We need a six-axis robot arm of the 7 kg class that opens cardboard cartons with an ultrasonic cutter. The customer rents out carton-opening cells to warehouses for their busy months. The cells run two shifts, travel by lorry, get set up by whoever is on duty and come back full of cardboard dust. We'd build about 200 a year. The maker is a small automation builder with a machine shop; its mill doesn't take long pieces, so those go on the router.

The carton is 460 x 300 x 225 mm in 4 mm board. It stops with its long side facing the arm, its centre 653 mm in front of the waist axis and its top 105 mm above the arm's foot. We want three cuts, along both short edges and the middle seam, at 350 mm/s or better, with the whole job done in 8 seconds. The blade must never touch what's inside. The flange has to carry 7 kg, cutter head included, with the centre of mass up to 100 mm in front of it. Sites differ, so the waist should turn at least 210° each way. The arm's own cables must stay where cartons can't catch them.

If the power fails, the arm has to stay where it is. If the control fails, waist, shoulder and elbow must be caught at the end of their travel, even at full speed. Arms get swapped on site, so a replacement should drop into the same place and cut without being taught again. Keep the arm under 75 kg without its deck, so that a small hoist will do. The foot takes four M8 bolts on a 205 mm square, and the tool flange is ISO 9409-1-31.5-4-M5. Include the deck section: rails 900 mm long at 340 mm centres, with the foot 120 mm above the conveyor. The cell's controller stands in its own cabinet and gives 200 V and 2 kVA.

# The design

**The far corner and the stretched arm**

Two cases size the arm: the farthest cut, and 7 kg held straight out. The blade's tip lies 385 mm from the wrist centre (85 to the flange, 278 to the horn's end, 22 of blade). At the carton's far corner, with the cutter leaning 27°, the wrist centre is about 900 mm from the waist axis. An upper arm of 435 and a forearm of 470, offset by 90, reach √(470² + 90²) + 435 = 914 mm. With the shoulder on the waist axis that leaves barely 15 mm, and the elbow would work almost straight. I put the shoulder 100 mm ahead of the waist instead. The same links then have some 115 mm to spare, and neither grows heavier.

Stretched out, the payload pulls with 69 N at 1.10 m from the shoulder, or about 75 N m. The arm's own weight adds an estimated 145, so J2 must hold about 220 N m. A 750 W motor gives 2.39 N m x 101 x 0.7 = 169, which isn't enough. At 1,200 W it is 270, and the size 40 reducer allows 265. On J3 the payload makes 46 N m and the arm an estimated 41. That is practically the whole 87 N m rating of its size 25 reducer, though the peak is 204.

**Motors that cables can pass through**

The usual way to drive an elbow is a packaged servo across the upper arm with a belt. My upper arm is about 100 mm thick, and even the 100 W wrist servo is 115 long. So J2 and J3 get frameless motors built onto the back of their reducers, coaxial with the joint. Stator, hollow shaft, bearing, ring brake and encoder stack up inside the shoulder and elbow drums. Behind the J2 junction board 52 mm remain for the harness to turn.

That hollow line also settles the cables. Outside, they would hang just where the cartons pass. Inside, they run through J1 to J4 on the axes, in steel tubes with bores of 30, 20, 20 and 17 mm that keep them off the fast shafts. Bundles of 14, 12 and 8 lines are clipped on both sides of each joint, so that they twist instead of bending. None of them passes J5 or J6; tool signal and air end on top of the forearm. The cutter's line, its conduit and the purge hose belong to the cell and run mostly outside.

J1 has room for a packaged 750 W servo, which hangs in the base and drives a hollow size 32 unit by belt: 80 x 40/32 = 100:1. J4 is belted in the same way, with 100 W and 80:1. The J5 and J6 motors lie across the forearm, one facing each way, each with a belt down its side. J6 then turns a corner through mitre gears. With 7 kg at 185 mm from its axis J5 carries 13 N m, and it is rated for 18.

**A waist that turns more than a full circle**

A fixed stop can't allow even 180° each way. I use two blocks and a loose acetal slider in a ring track: the shoulder's block pushes the slider round until it meets the base's block. With buffers reaching 42° each side of a block, and a slider of 25° each side, contact comes at 226°, two degrees past the working range of 224. Buffers of 25 mm would leave 240°, but stop the loaded, stretched arm from only an estimated 80 percent of top speed. Full speed takes 1/0.8² = 1.56 times the length, or 39 mm, so mine are 40. They are straight, and their corners would touch the wall of a track 26 mm wide; it is 28.

On J2 and J3 a steel dog under two of the reducer's screws meets urethane buffers inside the upper arm's hub. Dowels, not screws alone, take the shear. Every axis has a brake that closes without power. On J2 it holds 5 x 101 = 505 N m, on J3 3 x 101 = 303.

**Castings for 200 arms**

At 200 a year dies for the large pieces would hardly be used, and welded boxes would need many plates and then stress relief. Base, shoulder, upper arm, its cover, elbow, forearm and wrist are sand cast in A356. This asks for draft of 1.2° or so, 2.5 mm of stock on cut faces and even walls: 8 mm in the base's column, 7 in the shoulder's drum, 6 in the elbow's. The round covers sit on thin lips with a boss at each screw, because a solid ring would be a heavy place to feed.

The upper arm is 620 mm long, so it goes on the router, where both reducer registers are cut in one set-up. It is an open channel, which gives access to harness and screws but twists easily. A cast cover with 16 M6 closes it. Tightened to 9 N m on bare faces, each holds about 1.6 kN by friction, against an estimated 1.05 at J1's peak torque.

The two forearm covers are alike, so one mould makes 400 a year in ABS. Flat covers are laser cut. Shafts, dogs and the tool flange are C45; motor plates, housings and stop blocks are 6061. Reducers, motors, brakes, encoders, belts, bearings and seals are bought.

**Dust, swaps and service**

Eight oil seals close the joints and the wrist's grease, and purge air enters at the turret. For swaps the foot drops onto a round and a diamond pin, 286 mm apart. An error of 0.04 mm at one pin moves the far corner by about 0.14 mm. Gauge pins, and a key at the waist, hold each joint at its origin while the encoders are set. A battery board is to keep the encoders' turns; its three AA holders and their cells aren't in the model yet.

Each coaxial drive is built on its reducer first and pushed into its drum. The dog's dowel clocks it before any flange screw goes in. The harness is threaded once the links are joined, with the joints at mid-travel. The mounting plate is open under the base, so the J1 motor comes out downward.

**Against the brief**

- Reach: met, about 800 mm needed from the shoulder and 914 available.
- 7 kg at 100 mm: J2 and J5 have margin. J3 is at its continuous rating when stretched level, so this is to be tested with weighed links; any more weight calls for a larger reducer and motor.
- Cutting speed: planned at 400 mm/s, and the full cycle at 6.7 s; both to be tested.
- Contents: the cut is set 3 mm deep in 4 mm board, and a laser gauge on the tool reads the distance. On the left edge it looks some 70 mm past the carton, so it must be moved or read beforehand. The errors of arm, gauge and board have still to be summed against the last millimetre, which must tear open; to be tested.
- Waist: met, 224° each way.
- Own cables out of reach: met along the arm. The cell's outside lines remain exposed, and guides to keep them off the cartons have yet to be designed.
- Holding without power: met at rest, with brakes of 505 N m against 220 on J2, 303 against 87 on J3 and 26 against 13 on J4 and J5. How far a moving arm runs on before they hold is to be tested.
- Catching at full speed: missed on J2 and J3. On J1 the 40 mm buffers are good for an estimated 0.8 x √(40/25) = 1.01 times top speed, which leaves next to no margin and is to be tested; longer ones could use the 14° beyond 210. On J2 and J3 the buffers stop the loaded, stretched arm from an estimated 40 and 60 percent of top speed. Above that the controller's limits must act first, and they are no help once the control has failed. Before release J2 and J3 need shock absorbers for 1/0.4² = 6.3 and 1/0.6² = 2.8 times the energy; these must stand outside the hubs, where the stops are only 16 mm wide, and will cost some travel. Their stroke, their brackets and the travel that remains have still to be worked out, and the model doesn't have them.
- Swap without teaching: pins and origins provide for it; to be tested.
- Mass: met at an estimated 67 kg against 75. With cutter head and deck it is 106.
- Foot, flange and deck: met, with M8 on 205 mm, M5 on 31.5, rails 900 long at 340 and the foot 120 up.
- Dust over two shifts: the seals and purge air are there; to be tested.
- Life, lorry and set-up: not shown. The life of reducers, belts and cables must be calculated, and the arm needs a rest for the road. Set-up is to be tried with newcomers.
- Supply: the motors' ratings add up to 2,650 W, so they can't all work at full rating on 2 kVA. The controller must cap their sum, and the draw over a cycle is to be calculated, then tested.

The cutter head and its lines limit the movement. With this cutter head J5 stays between -90° and 100°. J4 and J6 have no hard stops, and together may wind the tool's lines only about half a turn. The conduit needs J2 kept ahead of upright. All of these have still to be set in the controller: J5's two angles, half a turn for J4 and J6 together, and 0° as the least for J2. If it fails they are gone, so the outside lines need plugs that pull free, which aren't drawn yet.

design.py (build123d, millimetres) builds the pieces and their assembly, and ends with product, the parts list, where each made piece names the folder of its shop programs. Its other words: bodies: what moves as one, the first standing still; joins: how the copies of a body hold; joints: a tree, each at 0 in the pose drawn; stops: copies that meet at the end of a range; couples: gears, screws, belts and cables; followers: pushed along until they touch; cables: drawn only; order: each copy with the way it comes from, and how far; show: about six seconds of the product at work; stands: false if it is held, hung or bolted down; mounted: what a wall, door or bench holds; pushed: stays until it is moved on; yearly: how many are made in a year; spec: the ratings, loads, sizes and flows of such a product; drives: what moves each axis; tools: tool points with their payload; unit: two parts of one bought reducer or screw; tolerances: datums, sizes and fits that matter, by piece. Part 1 of 6:

FILE: design.py
"""Six-axis arm of the 7 kg class with an ultrasonic cutter, on the deck of a carton-opening cell."""

import math
from functools import cache
from typing import NamedTuple

from build123d import *


# ---------------------------------------------------------------- Axes
# In each link's own frame X runs forward, Y to the robot's left and Z up.
X, Y, Z = Vector(1, 0, 0), Vector(0, 1, 0), Vector(0, 0, 1)
J2_AHEAD, J2_HIGH, UPPER_ARM, J4_ABOVE, FOREARM, WRIST = 100, 400, 435, 90, 470, 85
POSE = {"J1": 33, "J2": 41, "J3": 96, "J4": -28, "J5": 60, "J6": -60}
TRAVEL = {"J1": (-224, 224), "J2": (-110, 130), "J3": (0, 162), "J4": (-200, 200), "J5": (-120, 120), "J6": (-360, 360)}

# ---------------------------------------------------------------- Fits, threads and kinds of feature
PLAY = 0.04  # off the diameter of a spigot
PRESS, LIGHT_PRESS = 0.02, 0.01  # a bearing ring's interference in aluminium (N7), and in or on steel (M6, k5)
PIN_PRESS, PIN_PLAY, DIAMOND_PLAY = 0.03, 0.01, 0.03  # a locating pin's shank is over its reamed hole, and its head under it
BOND = 0.2  # off the diameter of a seat that is filled with epoxy or heat paste
LEAD = 0.5  # lead-in chamfer
EDGE_BREAK = 0.5  # on the mounting plate, and round the castings' cut faces, where it is left undrawn
STOCK, DRAFT = 2.5, 1.2  # on the faces of sand castings
PITCH = {3: 0.5, 4: 0.7, 5: 0.8, 6: 1, 8: 1.25, 16: 1.5}
CLEAR = {3: 3.4, 4: 4.5, 5: 5.5, 6: 6.6, 8: 9}
SINK = {3: 6, 4: 7.5, 6: 11, 8: 14}
WASHERS = {3: (3.2, 7, 0.5), 4: (4.3, 9, 0.8), 5: (5.3, 10, 1), 8: (8.4, 16, 1.6)}


class Holes(NamedTuple):
    """Like holes whose mouths look along out. kind: clear, flat, tap, tap through, ream or ream through; sink: a counterbore's width and depth."""

    at: list
    out: Vector
    d: float
    depth: float
    kind: str = "clear"
    sink: tuple = (0, 0)


class Seat(NamedTuple):
    """A machined round seat; was is the hole that is there before, lead its chamfer."""

    at: tuple
    out: Vector
    d: float
    depth: float
    was: float = 0
    lead: float = LEAD


class Reducer(NamedTuple):
    """A hollow strain wave unit. Z = 0 is the face on which its flange seats; the pilot lies below, the inner ring's face at height."""

    size: int
    ratio: int
    flange_d: float
    flange_t: float
    flange_pcd: float
    pilot_d: float
    pilot_t: float
    ring_d: float
    ring_pcd: float
    height: float
    spigot_d: float
    screw: int
    shaft_d: float
    bore: float
    shaft_end: float
    grams: float


class Servo(NamedTuple):
    """A servomotor with brake and encoder. Z = 0 is its face, and the shaft points up."""

    side: float
    length: float
    pilot: float
    flange_t: float
    pcd: float
    screw: int
    screws: int
    shaft_d: float
    shaft_l: float


class Frameless(NamedTuple):
    """A motor that is built on a reducer's cover, from which Z runs back. Its housing's screws lie outside the stator, and its shaft's outside the rotor."""

    unit: Reducer
    watts: int
    stator_d: float
    stack: float
    rotor_d: float
    can_d: float
    pcd: float
    screw: int
    grip: float
    holds: float
    brake_t: float

    @property
    def length(self):
        return self.stack + CAN_END

    @property
    def shaft_end(self):
        return self.length + BELL_T + self.brake_t + ENCODER_T - 1

    @property
    def ring_shoulder(self):
        return self.length + BELL_T + self.brake_t + RING_AT

    @property
    def spacer_l(self):
        return self.brake_t + ENCODER_T + UNDER_BOARD

    @property
    def flange_d(self):
        return self.rotor_d + 15

    @property
    def shaft_taps(self):
        return ring_holes((0, 0, STUB), Z, self.rotor_d + 8, 4, 3, STUB - 1, "tap through")

    @property
    def cover_taps(self):
        return ring_holes((0, 0, 0), Z, self.pcd, 6, self.screw, self.unit.pilot_t - 1, "tap through")


class Belt(NamedTuple):
    pitch: float
    width: float
    length: float
    driver: int
    driven: int

    def tip(self, teeth):
        """Outside radius of a pulley."""
        return round(teeth * self.pitch / math.tau - {3: 0.38, 5: 0.57}[self.pitch], 2)

    @property
    def centres(self):
        free = self.length - (self.driver + self.driven) * self.pitch / 2
        return round((free + math.sqrt(free**2 - 2 * ((self.driven - self.driver) * self.pitch / math.pi) ** 2)) / 4, 1)


def facing(at, out):
    """The plane through a point that looks along out."""
    return Plane(at, x_dir=Z if abs(out.X) > 0.9 else X, z_dir=out)


def bolt_ring(centre, out, pcd, count, start=0):
    return [facing(centre, out).from_local_coords(p.position) for p in PolarLocations(pcd / 2, count, start).local_locations]


def ring_holes(centre, out, pcd, count, d, depth, kind="clear", start=0, sink=(0, 0)):
    return Holes(bolt_ring(centre, out, pcd, count, start), out, d, depth, kind, sink)


def over(tapped, thickness, sink=(0, 0), gap=0):
    """The clearance holes of a piece that lies on these tapped holes."""
    return Holes([Vector(p) + tapped.out * (thickness + gap) for p in tapped.at], tapped.out, CLEAR[tapped.d], thickness, "clear", sink)


BOTH = (-1, 1)

# ---------------------------------------------------------------- Drives
GEAR1 = Reducer(32, 80, 147, 20, 132, 120, 10, 115, 100, 40, 85, 5, 45, 36, 83, 4500)
GEAR2 = Reducer(40, 100, 175, 24, 158, 140, 12, 140, 122, 52, 100, 6, 48, 24, -19, 7700)  # filled with oil, as it takes 5,400 rpm
GEAR3 = Reducer(25, 100, 115, 16, 102, 90, 8, 90, 77, 40, 66, 4, 48, 24, -15, 2100)  # likewise, up to its motor's 6,000 rpm
GEAR4 = Reducer(20, 50, 92, 14, 84, 70, 6, 75, 62, 34, 50, 3, 28, 21, 63, 1380)
FLANGE_SCREWS, RING_SCREWS, SPIGOT_T = 12, 16, 5
BIG_SERVO, SMALL_SERVO = Servo(80, 132, 70, 8, 90, 6, 4, 19, 40), Servo(40, 115, 30, 5, 46, 4, 2, 8, 23)
BELT1, BELT4, BELT5, BELT6 = Belt(5, 15, 365, 32, 40), Belt(3, 6, 171, 25, 40), Belt(3, 6, 354, 25, 40), Belt(3, 6, 330, 25, 25)
GROOVE, GROOVE_FLANK = {3: (1.28, 0.91, 0.3), 5: (2.16, 1.6, 0.48)}, 7  # HTD 3M and 5M pulleys: depth, root radius and tip radius, by pitch
MOTOR_HUBS, SERVO_PLUG = {3: (6, 3), 5: (8, 5)}, -72  # a motor pulley's hub and set screw, by pitch; where a servo's plug begins
# Reducer pulleys: belt, bore, collar's diameter and length, set screw
PULLEYS = {"J1": (BELT1, GEAR1.shaft_d, 68, 10, 5), "J4": (BELT4, GEAR4.shaft_d, 41, 8, 3), "J5": (BELT5, 8, 41, 6, 3)}
FRAMELESS = {"J2": Frameless(GEAR2, 1200, 94, 36, 60, 108, 124, 5, 10, 5, 25), "J3": Frameless(GEAR3, 400, 70, 26, 48, 89, 79, 3, 24, 3, 20)}
STATOR_AT, WINDING, AIR_GAP, ROTOR_BORE, STATOR_SLOT = 24, 7, 0.5, 38, (4.1, 1.5)  # a set screw in the slot keeps the stator from turning
CAN_END, CAN_BACK, CAN_FLANGE_T, COVER_SPIGOT = 39, 6, 10, 2  # the flange's rim gives the stator's heat to the casting, through heat paste
BELL_D, BELL_T, BELL_SPIGOT_D, BELL_SPIGOT, BELL_SLOT = 86, 9, 68, 3, 9
STUB, SHAFT_FLANGE, SHAFT_PILOT, SHAFT_FLATS = 7, 4, 32, 31
MOTOR_BEARING = (35, 47, 7)  # 6807
BRAKE_D, BRAKE_GRIP, ENCODER_D, ENCODER_T, ENCODER_RING_D = 70, 14, 62, 12, 46
REGISTER_T, SHAFT_WAY_D = 2, 38  # the brake's spigot centres in the end bell, and the encoder's head in the brake's rim
RING_BORE, RING_AT, RING_T, READING_GAP = 30, 2, 6, 0.5  # the encoder's ring stands on a shoulder of the rotor shaft, which sets its gap
UNDER_BOARD, BOARD_T, JUNCTION_D, JUNCTION_BORE, SOCKET_RING, HARNESS_SOCKET_X = 8, 1.6, 88, 30, 30, 32
LEAD_AT, JUNCTION_GAP = Vector(-30, 0, 0), 18  # the stator's lead leaves here; the board's gap lets it slip off the harness
POWER_AT, POWER_SIZE, POWER_EARS, ACETAL_T = Vector(-43, 0, 0), (12, 12, 18), 22, 3  # the motor's power socket stands in that gap
CLIP_ASIDE, CLIP_WALL, CLIP_T, CLIP_SPACER_L, LUG_T, LUG_L = 20, 3, 2, 20, 0.8, 13  # a harness clip's loop from its screw; an earth lug
LARGE_CLIP_D, CLIP_D, SMALL_CLIP_D = 18, 16, 12  # their cushions squeeze bundles of 14, 12 and 8 lines, which pack no closer than 19, 16.6 and 12.7
CONDUIT_D, CONDUIT_CLIP_D = 16, 24  # the clip squeezes the conduit and a pair of outside lines, which pack no closer than 25
LINE_D, THIN_LINE_D = 9, 7  # the outside lines are tied in pairs
PAIR_GAP = (LINE_D + THIN_LINE_D) / 2
CLIP_HIGH = {d: d / 2 + CLIP_WALL for d in (LARGE_CLIP_D, CLIP_D, SMALL_CLIP_D, CONDUIT_CLIP_D)}
BELL_HOLES = ring_holes((0, 0, BELL_T), Z, 78, 4, CLEAR[3], BELL_T, start=45)
BELL_TAPS = ring_holes((0, 0, BELL_T), Z, 62, 3, 3, BELL_T + BELL_SPIGOT, "tap through")
BELL_EARTH_TAP = ring_holes((0, 0, BELL_T), Z, 78, 1, 4, BELL_T, "tap through", 150)
ENCODER_RING_TAP = Holes([(ENCODER_RING_D / 2, 0, RING_AT + RING_T / 2)], X, 3, (ENCODER_RING_D - RING_BORE) / 2 + 0.5, "tap through")
POWER_TAPS = Holes([POWER_AT + X * s * POWER_EARS / 2 for s in BOTH], Z, 3, 5, "tap through")
# Cable tubes: outside diameter, length, and the length of the pilot on their flange
TUBES = {"J1": (32, 101, 9.5), "J2": (22, 210, 5.5), "J3": (22, 179, 5.5), "J4": (19, 82, 5.5)}
TUBE_WALL, TUBE_FLANGE_T, TUBE_SOCKET, TUBE_PILOT_WALL, BUSH_GRIP = 1, 6, 4, 2.5, 2.5
STEADY_PLAY, STEADY_EYE_D = 0.3, 34  # a tube's free end turns in the eye of a screwed acetal plate
PORT, PORT_DEPTH, PASSAGE_D = 5, 5, 2.5  # thread of the grease nipples and oil plugs
GREASE_AT = {"J1": 36, "J4": 26, "J5": 29}  # a reducer's nipple from its axis
RELIEF_AT = {"J1": (48, 0), "J4": (0, -29)}  # a plug outside the flexspline is opened for greasing, and lets the old grease out
ORIGIN_PIN = 4  # a gauge pin through two reamed holes holds a wrist axis at its zero while the encoder is set

# ---------------------------------------------------------------- Deck and carton
RAIL, RAIL_WALL, RAIL_L, RAIL_Y, MEMBER_W, MEMBER_WALL, MEMBER_X = 100, 3, 900, 170, 80, 8, 160
PLUG_HEAD, PLUG_L, PLUG_FINS, PLUG_PRESS = 4, 24, (7, 13, 19), 0.08  # finned plugs cover the rails' sawn ends
PLATE_W, PLATE_D, PLATE_T = 360, 330, 20
DECK = RAIL + PLATE_T
MEMBER_TAPS = Holes([(0, y, RAIL / 2) for y in (-106, -58, 58, 106)], Z, 8, MEMBER_WALL, "tap through")
PLATE_HOLES = Holes([(s * MEMBER_X, y, PLATE_T) for s in BOTH for _, y, _ in MEMBER_TAPS.at], Z, CLEAR[8], PLATE_T)
CARTON, CARTON_WALL, CARTON_AT = (460, 300, 225), 4, (6, -653, 0)
CUT_DEPTH, CUT_SPEED = 3, 400  # less than the board's thickness, so that the contents stay whole

# ---------------------------------------------------------------- Base
FOOT, FOOT_T, FOOT_SEAT, FOOT_BOLTS, RELIEF_T = 245, 24, 19, 205, 6
COLUMN_R, COLUMN_BORE_R, WAIST_R, BASE_TOP = 121, 113, 129, 243
COVE_R, COVE_TOP = 12, 33  # the column blends into the foot, whose sides cut the blend short
TURRET_Z = 247
BULKHEAD_TOP, BULKHEAD_T = TURRET_Z - GEAR1.height, 14
BULKHEAD_Z = BULKHEAD_TOP - BULKHEAD_T
BOX_BACK, BOX_HALF, BOX_TOP, BOX_WALL = -185, 92, 210, 8  # connector box
PANEL_W, PANEL_H, PANEL_T, WINDOW_W, WINDOW_H = 176, 86, 4, 144, 66
GASKET_FREE, GASKET_T, SLEEVE_D = 3, 2, 8  # foam, squeezed to the height of the rings round the screws
PANEL_Z, BATTERY_Z, PANEL_SCREWS = 66, 158, (162, 60)
SOCKET_Y, SOCKET_CUT, SOCKET_SCREWS, AIR_INLETS = 20, (86, 35), (103, 32), [(-62, -12), (-62, 12)]  # bulkhead housing of size 16 B
LOCK_TAPS = Holes([(0, s * 26, 24) for s in BOTH], Z, 4, 10, "tap through")
SOCKET_TAPS = Holes([(SOCKET_Y + i * SOCKET_SCREWS[0] / 2, j * SOCKET_SCREWS[1] / 2, PANEL_T) for i in BOTH for j in BOTH], Z, 4, PANEL_T, "tap through")
INLET_TAPS = Holes([(x, y, PANEL_T) for x, y in AIR_INLETS], Z, 6, PANEL_T, "tap through")
EARTH_TAP = Holes([(-46, 0, PANEL_T)], Z, 4, PANEL_T, "tap through")
BASE_EARTH_TAP = Holes([(-150, BOX_HALF, 36)], Y, 4, BOX_WALL, "tap through")
BASE_CLIP_AT, LOOP_TOP = (-95, 60), 128  # x and z of the harness's clip; its service loop lets the panel come out 100 mm
BASE_CLIP_HOLE, CLIP_SLEEVE_L = Holes([(BASE_CLIP_AT[0] - CLIP_ASIDE, -BOX_HALF, BASE_CLIP_AT[1])], -Y, CLEAR[4], BOX_WALL), 15
BATTERY_BOARD, BATTERY_POSTS, BATTERY_POST_L, BATTERY_PLUG, BOARD_HOLE = (130, 60), (120, 50), 6, (42, 22), 3.2
CELL_X, CELL_PITCH, HOLDER_PEG, PEG_HOLE = -22, 18.4, (23.2, 6), 2.6  # three AA holders
BATTERY_TAPS = Holes([(i * BATTERY_POSTS[0] / 2, j * BATTERY_POSTS[1] / 2, 0) for i in BOTH for j in BOTH], -Z, 3, PANEL_T, "tap through")
BOTTOM_D, BOTTOM_FLATS, BOTTOM_T = 262, 236, 2
FOOT_NOTCH = (88, 93, 5.5)  # a bolt's seat begins at this x and y, with this corner; it is open to the side
FOOT_HOLES = Holes([(i * FOOT_BOLTS / 2, j * FOOT_BOLTS / 2, 0) for i in BOTH for j in BOTH], -Z, CLEAR[8], FOOT_T + 2)
PLATE_TAPS = Holes([(x, y, PLATE_T) for x, y, _ in FOOT_HOLES.at], Z, 8, PLATE_T, "tap through")
FOOT_PINS = Holes([(s * 114, s * 86, 0) for s in BOTH], -Z, 6, 10, "ream")  # a round and a diamond pin put the arm back in its place
FOOT_PIN_L, PIN_OUT = 20, 8  # a locating pin stands out so far
PLATE_PINS = Holes([(y, -x, PLATE_T) for x, y, _ in FOOT_PINS.at], Z, FOOT_PINS.d, FOOT_PIN_L - PIN_OUT, "ream")
BOTTOM_TAPS = ring_holes((0, 0, RELIEF_T), -Z, 246, 4, 4, 8, "tap", 45)
POST_HOLES = Holes([(x, s * y, BULKHEAD_TOP) for x, y in ((-8, 68), (-48, 50)) for s in BOTH], Z, CLEAR[5], BULKHEAD_T)
PANEL_TAPS = Holes([(BOX_BACK, i * PANEL_SCREWS[0] / 2, z + j * PANEL_SCREWS[1] / 2) for z in (PANEL_Z, BATTERY_Z) for i in BOTH for j in BOTH], -X, 4, 9, "tap")
SEAL1 = (GEAR1.flange_d, 168, 10)  # the oil seals are thin-section ones made for the reducers' flanges
OVERRUN = 2  # degrees from the end of a range to its stop
BLOCK_GRIP, BLOCK_DOWEL, BLOCK_DOWEL_OUT, BUFFER_GRIP = 11, (10, 20), 9, 4.5


class Stop(NamedTuple):
    """A dowelled block with a urethane buffer at each end. It lies evenly about X, and the buffers' faces are at plus and minus half."""

    radius: float
    width: float
    height: float
    buffer_l: float
    half: float
    screw: int
    spread: float

    @property
    def lean(self):
        """The angle from a buffer's face to its middle."""
        return math.degrees(math.asin(self.buffer_l / 2 / self.radius))

    @property
    def screw_holes(self):
        places = [Vector(self.radius, 0, self.height).rotate(Axis.Z, s * self.spread) for s in BOTH]
        return Holes(places, Z, CLEAR[self.screw], self.height, "clear", (SINK[self.screw], self.height - BLOCK_GRIP))

    @property
    def dowel_hole(self):
        return Holes([(self.radius, 0, self.height)], Z, BLOCK_DOWEL[0], self.height, "ream through")

    @property
    def buffer_taps(self):
        ends = [(Vector(self.radius, -s * self.buffer_l / 2, (self.height + 1) / 2), Y * s, s * (self.half - self.lean)) for s in BOTH]
        return [Holes([at.rotate(Axis.Z, turn)], out.rotate(Axis.Z, turn), 4, 7, "tap") for at, out, turn in ends]

    def seat_holes(self, seat, depth):
        """The tapped holes and the dowel's hole of the casting on which it stands."""
        under = lambda holes: [(seat * Pos(x, y)).position for x, y, _ in holes.at]
        return [Holes(under(self.screw_holes), Plane(seat).z_dir, self.screw, depth, "tap through"), Holes(under(self.dowel_hole), Plane(seat).z_dir, BLOCK_DOWEL[0], depth, "ream through")]


# J1 turns more than a full circle: a block under the shoulder pushes a slider along a track, until that meets a like block in the base
TRACK_R, TRACK_W, TRACK_Z, TRACK_FLOOR = 103, 28, 204, 9
STOP1 = Stop(TRACK_R, 23, 20, 40, 42, 8, 9.5)
SLIDER_HALF = (360 - TRAVEL["J1"][1] - OVERRUN) / 2 - STOP1.half
SLIDER_TRAVEL, SLIDER_T = 180 - STOP1.half - SLIDER_HALF, TURRET_Z - TRACK_Z - 1
TRACK_SEAT, TURRET_SEAT = facing((0, 0, TRACK_Z), Z).location, facing((0, 0, TURRET_Z), -Z).location
# J1's origin: a gauge key fits the notches of the shoulder's lug and the base's, at this angle of J1
ZERO_LUG_TURN, ZERO_LUG_R, ZERO_LUG_W, RIM_BAND = 33, 136, 18, 12
ZERO_NOTCH = (4, 3, 6)  # width, depth and height
BASE_FACES = [((0, 0, 0), -Z), ((0, 0, BASE_TOP), Z), ((BOX_BACK, 0, 0), -X)]
BASE_SEATS = [
    Seat((0, 0, 0), -Z, 266, RELIEF_T, 2 * COLUMN_BORE_R, 0),
    Seat((0, 0, BULKHEAD_Z - STOCK - 1), -Z, 164, STOCK + 1, 78, 0),
    Seat((0, 0, BASE_TOP), Z, SEAL1[1], SEAL1[2] + 1, 158),
    Seat((0, 0, BULKHEAD_TOP + 6), Z, 152, 6, 78, 0),
    Seat((0, 0, BULKHEAD_TOP), Z, GEAR1.spigot_d, BULKHEAD_T + 1, 78),
]
J1_RING_HOLES = ring_holes((0, 0, BULKHEAD_TOP), Z, GEAR1.ring_pcd, RING_SCREWS, CLEAR[5], BULKHEAD_T)
BASE_HOLES = [FOOT_HOLES, BOTTOM_TAPS, POST_HOLES, PANEL_TAPS, J1_RING_HOLES, FOOT_PINS, BASE_EARTH_TAP, BASE_CLIP_HOLE, *STOP1.seat_holes(TRACK_SEAT, TRACK_FLOOR + 1)]
J1_MOTOR_Z, J1_PLATE_T = 150, 8
J1_POST = (14, 0, BULKHEAD_Z - J1_MOTOR_Z - J1_PLATE_T)
J1_POST_TAPS = [Holes([(0, 0, z)], out, 5, 12, "tap") for z, out in ((0, -Z), (J1_POST[2], Z))]

# ---------------------------------------------------------------- Shoulder
DRUM_R, DRUM_NEAR, DRUM_FAR, DRUM_MOUTH_R, SHOULDER_WALL, TURRET_FLOOR = 92, -121, 74, 70, 7, 16
# The neck leans forward from the waist into the drum: height, middle, half length, near and far half width; the far side is drawn in, clear of the upper arm at its back stop
NECK = [(238, 0, 129, 129, 129), (262, 0, 129, 129, 129), (286, 2, 131, 128, 122), (306, 9, 138, 122, 109), (324, 24, 138, 108, 95), (345, 46, 127, 90, 81), (375, 78, 102, 62, 60), (405, 100, 70, 38, 38)]
# Its hollow keeps the wall at 6 and more, also where the neck overhangs in front and lies flat behind the drum
NECK_ROOM = [(238, 0, 122, 122, 122), (262, 0, 122, 122, 122), (286, 2, 123, 120, 114), (306, 9, 129, 113, 100), (324, 26, 127, 98, 85), (345, 48, 116, 81, 72), (369, 72, 92, 56, 54), (397, 86, 70, 36, 36)]
COLLAR_ROOM_R = 105
ROUND_COVER_T, SHOULDER_COVER_D, ELBOW_COVER_D = 3, 175, 150
LIP_T, LIP_BOSS_R, LIP_BOSS_L = 6, 7, 14  # a round cover lies on a lip as thin as the drum's wall, with a boss for each screw
GLANDS = [Vector(-31, -128, 280), Vector(55, 119, 277)]  # the far one stands where the upper arm never comes
# A gabled pad carries the near gland and the purge inlet, and its ridge runs up into the neck. Its levels: y, corner radius, height of the ridge
GABLE_AT, GABLE_FOOT, GABLE = Vector(-24, GLANDS[0].Y, 280), (16, 8), [(GLANDS[0].Y - STOCK, 7, 19), (-70, 9, 56)]
BRACKET_Y, BRACKET_Z = 92, 279
SHOULDER_COVER_TAPS = ring_holes((J2_AHEAD, DRUM_NEAR, J2_HIGH), -Y, 157, 6, 4, 9, "tap", 30)
J1_FLANGE_TAPS = ring_holes((0, 0, TURRET_Z), -Z, GEAR1.flange_pcd, FLANGE_SCREWS, 5, TURRET_FLOOR, "tap through")
J2_FLANGE_TAPS = ring_holes((J2_AHEAD, DRUM_FAR, J2_HIGH), Y, GEAR2.flange_pcd, FLANGE_SCREWS, 6, 13, "tap", -90)
J1_STOP_HOLES = STOP1.seat_holes(TURRET_SEAT, TURRET_FLOOR)
GLAND_TAPS = [Holes([at], Y * s, 16, 20, "tap through") for at, s in zip(GLANDS, BOTH)]
PURGE_TAP = Holes([(-10, GLANDS[0].Y, 276)], -Y, 6, 10, "tap through")  # for a hose whose air keeps the cartons' dust out of the arm
DOG_TURN = -75


class Dog(NamedTuple):
    """It lies under two of a reducer's flange screws and sweeps an arc in the upper arm's hub. Its dowel passes through the flange into the casting."""

    unit: Reducer
    sweep: list
    half: float
    height: float
    grip: float
    dowel: tuple
    dowel_in: float

    @property
    def rest(self):
        """Half of the angle that it leaves to the stop block."""
        return 180 - abs(self.sweep[1] - self.sweep[0]) / 2 - self.half - OVERRUN

    @property
    def screw_holes(self):
        places = [Vector(self.unit.flange_pcd / 2, 0, self.height).rotate(Axis.Z, s * 180 / FLANGE_SCREWS) for s in BOTH]
        return Holes(places, Z, CLEAR[self.unit.screw], self.height, "clear", (SINK[self.unit.screw], self.height - self.grip))

    def dowel_hole(self, centre, out, depth, turn=DOG_TURN, kind="ream through"):
        return ring_holes(centre, out, self.unit.flange_pcd, 1, self.dowel[0], depth, kind, turn)


DOGS = {
    "J2": Dog(GEAR2, [DOG_TURN + 90 - q for q in TRAVEL["J2"]], 21, 27, 20, (8, 50), 12),
    "J3": Dog(GEAR3, [DOG_TURN + q for q in TRAVEL["J3"]], 26, 23, 14, (6, 36), 9),
}
J2_DOG_DOWEL = DOGS["J2"].dowel_hole((J2_AHEAD, DRUM_FAR, J2_HIGH), Y, DOGS["J2"].dowel_in, kind="ream")
BRACKET_TAPS = Holes([(x, BRACKET_Y, BRACKET_Z) for x in (99, 113)], Y, 4, 9, "tap")
SHOULDER_FACES = [((0, 0, TURRET_Z), -Z)]
SHOULDER_SEATS = [
    Seat((0, 0, TURRET_Z), -Z, GEAR1.pilot_d, TURRET_FLOOR + 1, GEAR1.pilot_d - 6),
    Seat((J2_AHEAD, DRUM_FAR + STOCK + 1, J2_HIGH), Y, 2 * COLLAR_ROOM_R - 2, STOCK + 1, GEAR2.pilot_d - 6, 0),
    Seat((J2_AHEAD, DRUM_FAR, J2_HIGH), Y, GEAR2.pilot_d, 23, GEAR2.pilot_d - 6),
    Seat((J2_AHEAD, DRUM_NEAR - STOCK - 1, J2_HIGH), -Y, 2 * DRUM_R, STOCK + 1, 2 * DRUM_MOUTH_R - 4, 0),
    Seat(GABLE_AT - Y * 4, -Y, 56, 4, 0, 0),
    Seat(GLANDS[1] + Y * 4, Y, 32, 4, 0, 0),
    Seat((108, BRACKET_Y + 8, BRACKET_Z), Y, 38, 8, 0, 0),
]
SHOULDER_HOLES = [J1_FLANGE_TAPS, *J1_STOP_HOLES, J2_FLANGE_TAPS, J2_DOG_DOWEL, SHOULDER_COVER_TAPS, BRACKET_TAPS, PURGE_TAP, *GLAND_TAPS]
BRACKET_T, JUNCTION_AT, JUNCTION_SIZE = 8, Vector(198, BRACKET_Y - 12, 305), (26, 24, 44)
JUNCTION_TAPS = Holes([(JUNCTION_AT.X, BRACKET_Y, JUNCTION_AT.Z + z) for z in (-16, 0)], Y, 4, 9, "tap through")
BRACKET_HOLES = Holes([(x, z, BRACKET_T) for x, _, z in BRACKET_TAPS.at + JUNCTION_TAPS.at], Z, CLEAR[4], BRACKET_T)

# ---------------------------------------------------------------- Upper arm
ARM_PARTING, ARM_RIM, ARM_FLOOR, WEB_Y, WEB_T, ARM_BLEND_R = 145, 195, 137, 126, 16, 340
SKIRT2_Y, SKIRT3_Y = 76, 88
# Levels across the arm: y, radius at the shoulder, half width of the waist, radius at the elbow
ARM_INNER_SIDE = [(130, 101, 46, 80), (133, 101.8, 51, 82), (138, 102.5, 54, 83.3), (ARM_PARTING, 103, 55, 84)]
ARM_OUTER_SIDE = [(ARM_PARTING, 103, 55, 84), (163, 99, 54.6, 82), (180, 92, 54.2, 78), (ARM_RIM + STOCK, 82, 53.8, 72)]
ARM_ROOM = [(ARM_FLOOR, 93, 44, 74), (150, 95, 48, 76), (170, 88, 47.5, 73), (186, 80, 47, 68), (ARM_RIM + 4, 72, 46, 63)]
ARM_COVER = [(ARM_RIM - STOCK, 85, 54, 74), (204, 79, 53.3, 69), (215, 68, 50.5, 61), (223, 54, 45, 51), (227, 40, 36, 39)]
ARM_COVER_ROOM = [(ARM_RIM - STOCK, 79, 49.4, 69), (203, 74, 48.6, 64), (212, 65, 46.5, 57.5), (219, 52, 42, 48.5), (222.5, 39, 35, 38)]
# The hubs flare into the arm: y, hub radius, how far the flare reaches along the arm, its radius
HUB2 = [(SKIRT2_Y - STOCK, 99, 41, 60), (90, 99.4, 46, 58), (104, 99.8, 60, 54), (118, 100.2, 94, 48), (131, 100.5, 160, 42)]
HUB3 = [(SKIRT3_Y - STOCK, 77, 30, 50), (97, 77.5, 40, 49), (109, 78, 66, 47), (121, 78.5, 112, 44), (131, 79, 170, 42)]
GATE_FLAT = -100.8  # the gate is milled off here
ARM_PADS = [(125, 110, 34, 50), (292, 112, 26, 44)]  # x, y of the face, length, width
SEAL2, SEAL3 = (GEAR2.flange_d, 190, 8), (GEAR3.flange_d, 140, 10)
SEAL_SUNK = {"J2": 11, "J3": 1}  # from the skirt's edge
RIBS, RIB_TOP = (140, 305), 160
HARNESS_Y = RIB_TOP + CLIP_HIGH[CLIP_D]
# The cover closes the arm's channel against twist. Its screws, tightened to 9 N m on bare faces, hold 1.6 kN each by friction; J1's peak torque asks 1.05
ARM_COVER_ROW, ARM_COVER_GRIP = [(30, 69), (95, 47), (160, 43), (225, 43), (290, 43), (355, 43), (415, 60)], 6
ARM_COVER_TAPS = Holes([(-75, ARM_RIM, 0), (UPPER_ARM + 63, ARM_RIM, 0), *((x, ARM_RIM, s * z) for x, z in ARM_COVER_ROW for s in BOTH)], Y, 6, 12, "tap")
ARM_COVER_HOLES = over(ARM_COVER_TAPS, 34, (SINK[6], 34 - ARM_COVER_GRIP))
CLIP_TAPS = Holes([(x, RIB_TOP, CLIP_ASIDE) for x in RIBS], Y, 4, 10, "tap")
ARM_EARTH_TAP = ring_holes((0, WEB_Y + WEB_T, 0), Y, GEAR2.ring_pcd, 1, 4, 10, "tap", 1.5 * 360 / RING_SCREWS)
STOPS = {"J1": STOP1, "J2": Stop(79, 16, 20, 20, DOGS["J2"].rest, 6, 10.5), "J3": Stop(54, 16, 18, 20, DOGS["J3"].rest, 6, 30)}
HUB_X = {"J2": 0, "J3": UPPER_ARM}
STOP_SEATS = {axis: facing((HUB_X[axis], WEB_Y, 0), -Y).location * Rot(0, 0, 180 - sum(dog.sweep) / 2) for axis, dog in DOGS.items()}
BLOCK_HOLES = [holes for axis, seat in STOP_SEATS.items() for holes in STOPS[axis].seat_holes(seat, ARM_FLOOR - WEB_Y + 1)]
# Origins: with J2 at 0 and J3 at 90, a gauge pin passes through the web into the free end of the dog's dowel hole
ARM_ORIGINS = [dog.dowel_hole((HUB_X[axis], ARM_FLOOR + 1, 0), Y, ARM_FLOOR - WEB_Y + 1, DOG_TURN + 90) for axis, dog in DOGS.items()]
ARM_FACES = [((0, ARM_RIM, 0), Y), ((GATE_FLAT, 0, 0), -X)]
ARM_SEATS = [Seat(Vector(p) + Y * 4, Y, 20, 4, 0, 0) for p in CLIP_TAPS.at]
ARM_HOLES = [ARM_COVER_TAPS, CLIP_TAPS, ARM_EARTH_TAP]
ARM_HUBS = [(0, GEAR2, SKIRT2_Y, SEAL2, HUB2), (UPPER_ARM, GEAR3, SKIRT3_Y, SEAL3, HUB3)]
for (hub_x, unit, skirt_y, seal, hub), sunk in zip(ARM_HUBS, SEAL_SUNK.values()):
    ARM_HOLES += [ring_holes((hub_x, WEB_Y, 0), -Y, unit.ring_pcd, RING_SCREWS, CLEAR[unit.screw], WEB_T)]
    ARM_SEATS += [
        Seat((hub_x, WEB_Y + WEB_T + 4, 0), Y, unit.ring_pcd + 12, 4, unit.spigot_d - 8, 0),
        Seat((hub_x, skirt_y - 4, 0), -Y, 2 * hub[0][1] + 10, 4, seal[1] - 8, 0),
        Seat((hub_x, skirt_y, 0), -Y, seal[1], seal[2] + sunk, seal[1] - 8),
        Seat((hub_x, WEB_Y - 4, 0), -Y, seal[1] - 12, 4, unit.spigot_d - 8, 0),
        Seat((hub_x, WEB_Y, 0), -Y, unit.spigot_d, WEB_T + 1, unit.spigot_d - 8),
    ]

# ---------------------------------------------------------------- Elbow
ELBOW_R, ELBOW_NEAR, ELBOW_FAR, ELBOW_MOUTH_R, ELBOW_WALL = 78, -94, 86, 61, 6
ELBOW_FRONT, FRONT_PLATE_T, ELBOW_HALF = 236, 10, 62
# Half of the box, from its middle out: y, half height
ELBOW_BOX = [(0, 68), (23, 66.5), (44, 62.5), (57, 56), (ELBOW_HALF, 48)]
ELBOW_BOX_ROOM = [(0, 62), (22, 60.5), (41, 57), (52, 52), (56, 46)]
# Half of the gusset under it: y, radius at the drum, radius at its tip
GUSSET, GUSSET_TIP = [(0, 75.5, 24.5), (30, 72.5, 21.5), (56, 66, 15)], (178, 52)
FRONT_TAPS = Holes([(ELBOW_FRONT, i * 53, J4_ABOVE + j * 49) for i in BOTH for j in BOTH], X, 5, 12, "tap")
FRONT_DOWELS = Holes([(ELBOW_FRONT, s * 55, J4_ABOVE + 12) for s in BOTH], X, 4, 8, "ream")  # for a round and a diamond pin
# A hatch on the far side opens the J4 motor and its belt, and takes the conduit's fitting and the glands of the tool's two lines
HATCH_AT, HATCH_SIZE, HATCH_WINDOW, HATCH_SCREWS = Vector(150, ELBOW_HALF, J4_ABOVE), (124, 88), (100, 64), (110, 74)
CONDUIT_AT, CUTTER_GLAND_AT, SENSOR_GLAND_AT = HATCH_ENTRIES = [(-22, 16), (30, -16), (35, 14)]
HATCH_TAPS = Holes([HATCH_AT + Vector(i * HATCH_SCREWS[0] / 2, 0, j * HATCH_SCREWS[1] / 2) for i in BOTH for j in BOTH], Y, 4, ELBOW_WALL, "tap through")
J3_FLANGE_TAPS = ring_holes((0, ELBOW_FAR, 0), Y, GEAR3.flange_pcd, FLANGE_SCREWS, 4, 11, "tap", -90)
J3_DOG_DOWEL = DOGS["J3"].dowel_hole((0, ELBOW_FAR, 0), Y, DOGS["J3"].dowel_in, kind="ream")
ELBOW_COVER_TAPS = ring_holes((0, ELBOW_NEAR, 0), -Y, 138, 6, 4, 9, "tap", 30)
SLING_TAP = Holes([(84, 0, J4_ABOVE + 69)], Z, 6, 8, "tap through")  # a screw closes the hole for the lifting eye
CONDUIT_X, CONDUIT_SLEEVE_L = 148, 10  # a clip holds the conduit and the tool's lines where they cross the elbow's top
CONDUIT_TAP = Holes([(CONDUIT_X + CLIP_ASIDE, 0, SLING_TAP.at[0][2])], Z, 4, 8, "tap through")
ELBOW_FACES = [((ELBOW_FRONT, 0, 0), X), ((0, ELBOW_FAR, 0), Y), ((0, ELBOW_NEAR, 0), -Y)]
ELBOW_SEATS = [
    Seat((0, ELBOW_FAR, 0), Y, GEAR3.pilot_d, 19, GEAR3.pilot_d - 6),
    *(Seat(Vector(h.at[0]) + Z * 4, Z, 24, 4, 0, 0) for h in (SLING_TAP, CONDUIT_TAP)),
]
ELBOW_HOLES = [FRONT_TAPS, FRONT_DOWELS, HATCH_TAPS, J3_FLANGE_TAPS, J3_DOG_DOWEL, ELBOW_COVER_TAPS, SLING_TAP, CONDUIT_TAP]
FRONT_FACE = ELBOW_FRONT + FRONT_PLATE_T
J4_MOTOR_X, SMALL_PLATE_T = 209, 5
J4_POST = (10, CLEAR[4], ELBOW_FRONT - J4_MOTOR_X - SMALL_PLATE_T)
J4_POST_TAPS = Holes([(FRONT_FACE, s * 34, J4_ABOVE - BELT4.centres) for s in BOTH], X, 4, FRONT_PLATE_T, "tap through")
J4_STEADY_TAPS = Holes([(FRONT_FACE, s * 40, J4_ABOVE) for s in BOTH], X, 3, FRONT_PLATE_T, "tap through")
J4_ORIGIN_AT = Vector(0, 27, 47)  # through front plate and seal ring into the forearm
FRONT_PLATE_SEAT = Seat((FRONT_FACE, 0, J4_ABOVE), X, GEAR4.spigot_d, FRONT_PLATE_T + 1)
FRONT_PLATE_HOLES = [
    over(FRONT_TAPS, FRONT_PLATE_T, (9.5, 4)),
    Holes([Vector(p) + X * FRONT_PLATE_T for p in FRONT_DOWELS.at], X, 4, FRONT_PLATE_T, "ream through"),
    ring_holes((FRONT_FACE, 0, J4_ABOVE), X, GEAR4.ring_pcd, RING_SCREWS, CLEAR[3], FRONT_PLATE_T),
    J4_POST_TAPS,
    J4_STEADY_TAPS,
    Holes([Vector(FRONT_FACE, 0, J4_ABOVE) + J4_ORIGIN_AT], X, ORIGIN_PIN, FRONT_PLATE_T, "ream through"),
]

# ---------------------------------------------------------------- Forearm; its origin is the wrist centre
FOREARM_BACK, FOREARM_RIM, CHEEK_Y, CHEEK_R, ROOT_HALF = -214, 52, 43, 57, 54
J4_SEAT = FRONT_FACE + GEAR4.height - FOREARM
RECESS_D, ROOT_WALL, BAY_END, BAY_HALF = 94, 11, -88, 49
SEAL_RING_D, SEAL_RING_T, SEAL_RING_SPIGOT, SEAL4 = 120, 9, 6, (GEAR4.ring_d, 90, 7)
SEAL_RING_TAPS = ring_holes((FOREARM_BACK, 0, 0), -X, SEAL_RING_D - 12, 4, 3, 7, "tap", 45)
SEAL_RING_HOLES = ring_holes((0, 0, 0), -Z, SEAL_RING_D - 12, 4, CLEAR[3], SEAL_RING_T, start=45, sink=(6, 3.2))
SEAL_RING_ORIGIN = Holes([(J4_ORIGIN_AT.Z, -J4_ORIGIN_AT.Y, 0)], -Z, ORIGIN_PIN + 1, SEAL_RING_T)
CROTCH = [(-58, 12), (-92, 70)]  # the fork opens along this line, so that the wrist can bend 120 degrees
STOP_PAD = (14, 16, 3)
MOTOR_OFF, MOTOR_FACE_Y, POST_SPAN, POST_OFF = 22, 44, 58, 19
J5_MOTOR_X, J6_MOTOR_X = (-round(math.sqrt(b.centres**2 - MOTOR_OFF**2), 1) for b in (BELT5, BELT6))
WRIST_MOTOR_TAPS = [Holes([(x + i * POST_SPAN / 2, s * MOTOR_FACE_Y, -s * (MOTOR_OFF + POST_OFF)) for i in BOTH], Y * s, 4, 9, "tap") for x, s in ((J5_MOTOR_X, 1), (J6_MOTOR_X, -1))]
SIDE_SCREWS = [(-203, -45), (-203, 45), (-60, -50), (-60, 50), (51, 0)]
SIDE_TAPS = [Holes([(x, s * FOREARM_RIM, z) for x, z in SIDE_SCREWS], Y * s, 3, 6, "tap") for s in BOTH]
J5_BARREL_D, J5_FLANGE_D, J5_FLANGE_T, J5_OUTPUT_Y, J5_SPIGOT_D, J5_OUTPUT_PCD = 66, 82, 4, 23, 24, 36  # size 17 unit
J5_SEAT_Y = 49
SEAL5, J5_INPUT_SEAL, J5_INPUT_BOSS = (J5_BARREL_D, 76, 6), (8, 14, 4), 2.5  # one seal in the wrist runs on the unit's barrel, one in its cover on the input shaft
J5_FLANGE_TAPS = ring_holes((0, J5_SEAT_Y, 0), Y, 74, 8, 3, J5_SEAT_Y - CHEEK_Y, "tap through", 22.5)
FORK_BEARING, CARTRIDGE_D, CARTRIDGE_PCD = (40, 52, 7), 68, 75  # a 6808 in a cartridge that two jacking screws draw off the trunnion
CARTRIDGE_TAPS = ring_holes((0, -J5_SEAT_Y, 0), -Y, CARTRIDGE_PCD, 4, 3, J5_SEAT_Y - CHEEK_Y, "tap through", 45)
J5_ORIGIN_Z = 47
# A post in the motor bay carries the harness's last clip and the forearm's earth screw
ANCHOR_X, ANCHOR_Y, ANCHOR_W = -169, -CLIP_HIGH[SMALL_CLIP_D], 13
ANCHOR_TAP, FOREARM_EARTH_TAP = (Holes([(ANCHOR_X + x, ANCHOR_Y, z)], Y, 4, ANCHOR_W - STOCK, "tap through") for x, z in ((2, -CLIP_ASIDE), (0, -34)))
TOP_PAD_Z, TOP_PAD_T = 58, 7  # the pads are cored from below to the wall's thickness
OUTLET_TAP = Holes([(-130, 0, TOP_PAD_Z)], Z, 16, TOP_PAD_T, "tap through")
AIR_TAPS = Holes([(-171, y, TOP_PAD_Z) for y in (-7, 7)], Z, 6, TOP_PAD_T, "tap through")
FOREARM_FACES = [((FOREARM_BACK, 0, 0), -X), ((0, FOREARM_RIM, 0), Y), ((0, -FOREARM_RIM, 0), -Y)]
FOREARM_SEATS = [
    Seat((FOREARM_BACK, 0, 0), -X, RECESS_D, J4_SEAT - FOREARM_BACK, GEAR4.pilot_d - 6),
    Seat((J4_SEAT, 0, 0), -X, GEAR4.pilot_d, ROOT_WALL + 1, GEAR4.pilot_d - 6),
    Seat((0, FOREARM_RIM, 0), Y, J5_FLANGE_D + 2, FOREARM_RIM - J5_SEAT_Y, J5_BARREL_D - 8, 0),
    Seat((0, J5_SEAT_Y, 0), Y, J5_BARREL_D, 7, J5_BARREL_D - 8),
    Seat((0, -FOREARM_RIM, 0), -Y, J5_FLANGE_D + 2, FOREARM_RIM - J5_SEAT_Y, J5_BARREL_D - 8, 0),
    Seat((0, -J5_SEAT_Y, 0), -Y, CARTRIDGE_D, 7, J5_BARREL_D - 8),
    *(Seat(Vector(p) + h.out * 10, h.out, 18, 10, 0, 0) for h in WRIST_MOTOR_TAPS for p in h.at),
    *(Seat((h.at[0][0], 0, TOP_PAD_Z + 4), Z, 34, 4, 0, 0) for h in (OUTLET_TAP, AIR_TAPS)),
    *(Seat(Vector(h.at[0]) + Y * 4, Y, d, 4, 0, 0) for h, d in ((ANCHOR_TAP, 22), (FOREARM_EARTH_TAP, 16))),
]
J4_FLANGE_TAPS = ring_holes((J4_SEAT, 0, 0), -X, GEAR4.flange_pcd, FLANGE_SCREWS, 3, 7, "tap")
FOREARM_ORIGINS = [Holes([X * FOREARM_BACK + J4_ORIGIN_AT], -X, ORIGIN_PIN, 6, "ream"), Holes([(0, FOREARM_RIM, J5_ORIGIN_Z)], Y, ORIGIN_PIN, FOREARM_RIM - CHEEK_Y, "ream through")]
FOREARM_HOLES = [J4_FLANGE_TAPS, SEAL_RING_TAPS, J5_FLANGE_TAPS, CARTRIDGE_TAPS, OUTLET_TAP, AIR_TAPS, ANCHOR_TAP, FOREARM_EARTH_TAP, *SIDE_TAPS, *WRIST_MOTOR_TAPS, *FOREARM_ORIGINS]
# Levels of a side cover and of its bump: y, and how far the edge is drawn in
SIDE_COVER = [(FOREARM_RIM, 0), (59, 0.5), (65, 2.2), (69, 5.5), (71, 11)]
SIDE_COVER_ROOM = [(FOREARM_RIM - 1, 2.5), (59, 3), (64, 4.5), (67, 7), (68.5, 11)]
BUMP, BUMP_ROOM = [(57, 0), (65, 0.4), (72, 1.2), (75.5, 3.5), (77, 8)], [(55, 2.5), (64, 2.9), (71, 3.6), (73.5, 5.2), (74.5, 8.5)]
BUMP_X, BUMP_SIZE, COVER_WALL, COVER_GRIP, COVER_SLOPE = -132, (68, 56, 22), 2.5, 5, (-156, 11)  # slope: where it begins, degrees
COVER_FILLET, COVER_BOSS_D = 1.5, 13  # inside corners have this radius, and the outside of the tail one wall more
FACET = (-128, -28, 52, 34)  # raised flat over the motor's pulley: x, z, length, width

# ---------------------------------------------------------------- Wrist
WRIST_R, WRIST_HALF, NOSE_D, NOSE_END, WRIST_WEB = 53, 41, 80, 64, 7
J6_BARREL_D, J6_BARREL_L, J6_RING_T, J6_OUTPUT = 56, 20, 18, 9  # size 14 unit
TRUNNION_D, TRUNNION_T, TRUNNION_Y, GEAR_ROOM_D = 66, 7, 34, 46
CROSS_BEARING, CROSS_BEARINGS_AT, CROSS_SHAFT_END = (8, 16, 5), (23, 47), 67  # 688
CROSS_SEAL, CROSS_SEAL_AT = (8, 14, 4), 42  # keeps the gears' grease from the belt
MITRE_TEETH, MITRE_MODULE, MITRE_FACE, MITRE_BACK, MITRE_SCREW = 20, 1, 8, 21, 17
MITRE_TAP = Holes([(8, 0, MITRE_SCREW)], X, 3, 5, "tap through")
J6_RING_TAPS = ring_holes((NOSE_END, 0, 0), X, 72, 8, 3, 8, "tap", 22.5)
TRUNNION_TAPS = ring_holes((0, -TRUNNION_Y, 0), -Y, 56, 6, 3, 8, "tap")
# The gear room is packed with grease, for the mitre gears and the J6 reducer; a nipple and a relief plug are sunk in the wrist's underside
WRIST_PORTS = Holes([(0, s * 10, -38) for s in BOTH], -Z, PORT, 17, "tap through")
J6_ORIGIN_Z = 36  # through the tool's cross plate into the J6 reducer's housing
WRIST_FACES = [((0, WRIST_HALF, 0), Y), ((0, -WRIST_HALF, 0), -Y), ((NOSE_END, 0, 0), X)]
J5_SEAL_SEAT = Seat((0, WRIST_HALF, 0), Y, SEAL5[1], SEAL5[2] + LEAD, J5_BARREL_D + 4)
WRIST_SEATS = [
    Seat((0, WRIST_HALF, 0), Y, J5_SEAL_SEAT.was, WRIST_HALF - J5_OUTPUT_Y, 0, 0),
    J5_SEAL_SEAT,
    Seat((0, J5_OUTPUT_Y, 0), Y, J5_SPIGOT_D, WRIST_WEB + 4),
    Seat((0, -WRIST_HALF, 0), -Y, TRUNNION_D, WRIST_HALF - TRUNNION_Y, GEAR_ROOM_D - 8),
    Seat((0, -TRUNNION_Y, 0), -Y, GEAR_ROOM_D, TRUNNION_Y + J5_OUTPUT_Y - WRIST_WEB),
    Seat((NOSE_END, 0, 0), X, J6_BARREL_D, J6_BARREL_L + 2),
    Seat((NOSE_END - J6_BARREL_L - 2, 0, 0), X, 26, 25, 0, 0),
    *(Seat((x, y, -WRIST_R), -Z, 16, WRIST_R + z, 0, 0) for x, y, z in WRIST_PORTS.at),
]

WRIST_HOLES = [J6_RING_TAPS, TRUNNION_TAPS, ring_holes((0, J5_OUTPUT_Y, 0), Y, J5_OUTPUT_PCD, 8, CLEAR[4], WRIST_WEB + 3, start=22.5), WRIST_PORTS, Holes([(0, WRIST_HALF, J5_ORIGIN_Z)], Y, ORIGIN_PIN, 6, "ream")]
TRUNNION_HOLES = ring_holes((0, 0, TRUNNION_Y + TRUNNION_T), Z, 56, 6, CLEAR[3], TRUNNION_T, sink=(6, 3.2))
# Tool flange to ISO 9409-1-31.5-4-M5
FLANGE_D, FLANGE_T, FLANGE_PILOT, FLANGE_RECESS, FLANGE_PCD, FLANGE_SPIGOT = 56, 8, 40, 20, 31.5, 22
FLANGE_H = WRIST - NOSE_END - J6_OUTPUT
PILOT_PLAY, PILOT_BAND = 0.02, 0.039  # the pilot lies in the middle of h8
FLANGE_TAPS = ring_holes((0, 0, FLANGE_H), Z, FLANGE_PCD, 4, 5, FLANGE_H, "tap through", 45)
FLANGE_DOWEL = ring_holes((0, 0, FLANGE_H), Z, FLANGE_PCD, 1, 5, 6, "ream")
TOOL_PIN_OUT = 4  # the pilot centres the tool, and a diamond pin clocks it
FLANGE_HOLES = ring_holes((0, 0, FLANGE_T), Z, 48, 6, CLEAR[3], FLANGE_T, sink=(6, 3.2))
SEAL6 = (FLANGE_D, 64, 5)  # its lip faces the grease

# ---------------------------------------------------------------- Tool; its origin is the flange's face
TOOL_W, CROSS_FROM, CROSS_T, CROSS_END, CROSS_BLEND = 70, -2, 18, 64, 11
SIDE_IN, SIDE_T, SIDE_END, SIDE_SLOT = -66, 12, 242, (68, 52, 18)  # slot: middle, length, width
CUTTER_Z, CUTTER_D, CUTTER_BACK, CUTTER_FRONT, HORN_END = -11, 48, 70, 234, 278
CLAMP_FROM, CLAMP_T, CLAMP_FOOT, CLAMP_FOOT_T, CLAMP_GAP, CAP_TOP = 141, 26, 23, 12, 1, 28
CUTTER_FLATS, LAND_L = 54, 10
LAND_Z = CUTTER_Z - CUTTER_FLATS / 2 - 0.05  # a land under the cutter's octagon keys its roll
BLADE_L, BLADE_W, BLADE_T, BLADE_HELD, BLADE_EDGE, BLADE_BEVEL = 34, 6, 0.6, 12, 18, 20
BLADE_TURN = 110  # the blade lies along the carton's edge, with its own edge ahead
SENSOR_AT, SENSOR_SIZE, COUPLER_AT, COUPLER_SIZE, TAB_T = (193, 0), (40, 22, 30), (110, 6), (30, 16, 12), 4
SIDE_OUT = SIDE_IN - SIDE_T
SIDE_BLOCK = (CROSS_FROM, SIDE_END, -TOOL_W / 2, TOOL_W / 2, SIDE_OUT, SIDE_IN)
CLAMP_BLOCK = (CLAMP_FROM - CLAMP_FOOT, CLAMP_FROM + CLAMP_T, -TOOL_W / 2, TOOL_W / 2, SIDE_IN, CUTTER_Z - CLAMP_GAP / 2)
CAP_BLOCK = (CLAMP_FROM, CLAMP_FROM + CLAMP_T, -TOOL_W / 2, TOOL_W / 2, CUTTER_Z + CLAMP_GAP / 2, CAP_TOP)
CROSS_SEAT = Seat((CROSS_FROM, 0, 0), -X, FLANGE_PILOT, -CROSS_FROM, 0, 0.3)
CROSS_TAPS = Holes([(CROSS_FROM + CROSS_T / 2, y, SIDE_IN) for y in (-24, 0, 24)], -Z, 5, 12, "tap")
CROSS_HOLES = [
    ring_holes((CROSS_FROM + CROSS_T, 0, 0), X, FLANGE_PCD, 4, CLEAR[5], CROSS_T, start=45, sink=(9.5, 6)),
    ring_holes((0, 0, 0), -X, FLANGE_PCD, 1, 5, 6, "ream"),
    CROSS_TAPS,
    Holes([(CROSS_FROM, 0, J6_ORIGIN_Z)], -X, ORIGIN_PIN, CROSS_T, "ream through"),
]
CLAMP_TAPS = Holes([(x, s * 22, SIDE_IN) for x in (128, 152) for s in BOTH], -Z, 5, CLAMP_FOOT_T + 2, "tap")
CAP_TAPS = Holes([(CLAMP_FROM + CLAMP_T / 2, s * 29.5, CUTTER_Z - CLAMP_GAP / 2) for s in BOTH], Z, 4, 10, "tap")
CAP_GRIP = 21
CUTTER_SEAT = Seat((CLAMP_FROM, 0, CUTTER_Z), -X, CUTTER_D, CLAMP_T + 1, 0, 0)
BLADE_TAP = Holes([Vector(0, 5, HORN_END - BLADE_HELD / 2).rotate(Axis.Z, BLADE_TURN)], Y.rotate(Axis.Z, BLADE_TURN), 3, 5, "tap through")
CUTTER_PLUG_TAP = Holes([(0, 0, CUTTER_BACK)], -Z, 16, 9, "tap through")
CAP_HOLES = over(CAP_TAPS, CAP_TOP - CUTTER_Z - CLAMP_GAP / 2, (8, CAP_TOP - CUTTER_Z - CLAMP_GAP / 2 - CAP_GRIP), CLAMP_GAP)
SENSOR_TAPS = Holes([(SENSOR_AT[0] + s * 13, SENSOR_AT[1], SIDE_OUT) for s in BOTH], Z, 3, 6, "tap through")
COUPLER_TAPS = Holes([(COUPLER_AT[0] + x, COUPLER_AT[1], SIDE_OUT) for x in (-9, 2)], Z, 3, 6, "tap through")
TAB_TAPS = Holes([(x, TOOL_W / 2, SIDE_IN - SIDE_T / 2) for x in (18, 30)], Y, 4, 10, "tap")
# Spare holes for a guard, in the edges of cross plate and side plate; screws close the upper two
CROSS_SPARE_TAP = Holes([(CROSS_FROM + CROSS_T / 2, -TOOL_W / 2, 0)], -Y, 4, 8, "tap")
SIDE_SPARE_TAPS = Holes([(x, -TOOL_W / 2, SIDE_IN - SIDE_T / 2) for x in (16, 228)], -Y, 4, 8, "tap")
SIDE_HOLES = [over(CROSS_TAPS, SIDE_T, (9.5, 6)), over(CLAMP_TAPS, SIDE_T), over(SENSOR_TAPS, SIDE_T), over(COUPLER_TAPS, SIDE_T), TAB_TAPS, SIDE_SPARE_TAPS]


# ================================================================ Features
def turned(profile, plane=Plane.XY):
    """A solid of revolution about the plane's normal, from (radius, height) corners."""
    outline = Wire.make_polygon([(r, 0, z) for r, z in profile])
    return Solid.revolve(Face(outline), 360, Axis.Z).transform_shape(plane.reverse_transform)


def rod(at, out, d, length, end_d=None):
    return turned([(0, 0), (d / 2, 0), ((end_d or d) / 2, length), (0, length)], facing(at, out))


def eased(profile, size=LEAD):
    """A profile with a chamfer at each corner that is given as (radius, height, True)."""
    corners = []
    for before, here, after in zip(profile[-1:] + profile, profile, profile[1:] + profile[:1]):
        ends = [Vector(here[:2]) + (Vector(p[:2]) - Vector(here[:2])).normalized() * size for p in (before, after)]
        corners += [(round(p.X, 3), round(p.Y, 3)) for p in ends] if here[2:] else [here]
    return corners


def pilot_drill(holes):
    """Diameter and full depth of the drill that goes before a tap or reamer."""
    if holes.kind.startswith("tap"):
        return round(holes.d - PITCH[holes.d], 2), holes.depth + 3 * PITCH[holes.d]
    return holes.d - 0.2, holes.depth + 1


def drill(*groups):
    for holes in groups:
        r, (sink_d, sink_depth) = holes.d / 2, holes.sink
        profile = [(0, 0), *([(sink_d / 2, 0), (sink_d / 2, -sink_depth)] if sink_d else []), (r, -sink_depth), (r, -holes.depth)]
        if holes.kind in ("tap", "ream"):
            d, depth = pilot_drill(holes)
            profile += [(d / 2, -holes.depth), (d / 2, -depth), (0, -depth - d / 2 * math.tan(math.radians(20)))]
        else:
            profile += [(0, -holes.depth)]
        add([turned(profile, facing(p, holes.out)) for p in holes.at], mode=Mode.SUBTRACT)


def bore(*seats):
    for seat in seats:
        mouth = [(seat.d / 2 + seat.lead, 0), (seat.d / 2, -seat.lead)] if seat.lead else [(seat.d / 2, 0)]
        add(turned([(0, 0), *mouth, (seat.d / 2, -seat.depth), (0, -seat.depth)], facing(seat.at, seat.out)), mode=Mode.SUBTRACT)


def face_off(at, out):
    add(rod(at, out, 2000, 500), mode=Mode.SUBTRACT)


def ridge(at, out):
    """Ends a pattern in a low roof, which draws from the parting y = 0 both ways."""
    for side in BOTH:
        face_off(at, (out + Y * side * math.tan(math.radians(DRAFT))).normalized())


def machined(skin, core, faces, seats, holes):
    with BuildPart() as casting:
        add(skin)
        if core:
            add(core, mode=Mode.SUBTRACT)
        for at, out in faces:
            face_off(at, out)
        bore(*seats)
        drill(*holes)
    return casting.part


def hull(*circles):
    """The face that a band closes round circles (x, y, radius), which are listed anticlockwise."""
    spans = []
    for (x0, y0, r0), (x1, y1, r1) in zip(circles, circles[1:] + circles[:1]):
        spans.append(math.atan2(y1 - y0, x1 - x0) - math.acos((r0 - r1) / math.hypot(x1 - x0, y1 - y0)))
    arcs = []
    for (x, y, r), a, b in zip(circles, spans[-1:] + spans, spans):
        turn = (b - a) % math.tau
        arcs.append([(x + r * math.cos(a + turn * k / 2), y + r * math.sin(a + turn * k / 2)) for k in range(3)])
    return Face(Wire([e for p, q in zip(arcs, arcs[1:] + arcs[:1]) for e in (Edge.make_three_point_arc(*p), Edge.make_line(p[2], q[0]))]))


def oblong(x0, x1, y0, y1, r):
    return hull((x0 + r, y0 + r, r), (x1 - r, y0 + r, r), (x1 - r, y1 - r, r), (x0 + r, y1 - r, r))


def across(outline, levels):
    """A loft along Y through side views: outline(*sizes) at each level (y, *sizes)."""
    return Solid.make_loft([Plane.XZ.offset(-y) * outline(*sizes).outer_wire() for y, *sizes in levels], ruled=len(levels) == 2)


def both_sides(outline, levels):
    half = across(outline, levels)
    return half.fuse(half.mirror(Plane.XZ))


def drafted(x0, x1, z0, z1, r, y0, y1, slope=0.035):
    """A block with round corners that narrows from y0 to y1."""
    return across(lambda k: oblong(x0 + k, x1 - k, z0 + k, z1 - k, r - k), [(y0, 0), (y1, slope * abs(y1 - y0))])


def blend(part, first, second, radius):
    """Rounds the seam along which two bodies meet."""
    skins = first.shell(), second.shell()
    fillet([e for e in part.edges() if all(s.distance_to(e @ 0.4) < 0.01 for s in skins)], radius)


# ================================================================ Castings: skin and core are as cast, with stock and prints
def zero_lug():
    """The base's lug; its flanks and its underside slope, so that it draws along Y."""
    outlines = [Plane.YZ.offset(ZERO_LUG_R - k) * oblong(-ZERO_LUG_W / 2 - 1.7 * k, ZERO_LUG_W / 2, BASE_TOP - RIM_BAND - k / 2, BASE_TOP + 15, 3) for k in (0, 14)]
    return Solid.make_loft([outline.outer_wire() for outline in outlines], ruled=True).rotate(Axis.Z, ZERO_LUG_TURN)


def zero_notch(z, turn=0):
    width, depth, _ = ZERO_NOTCH
    return Rot(0, 0, turn) * Pos(ZERO_LUG_R, 0, z) * hull((-depth, 0, width / 2), (2 * width, 0, width / 2))
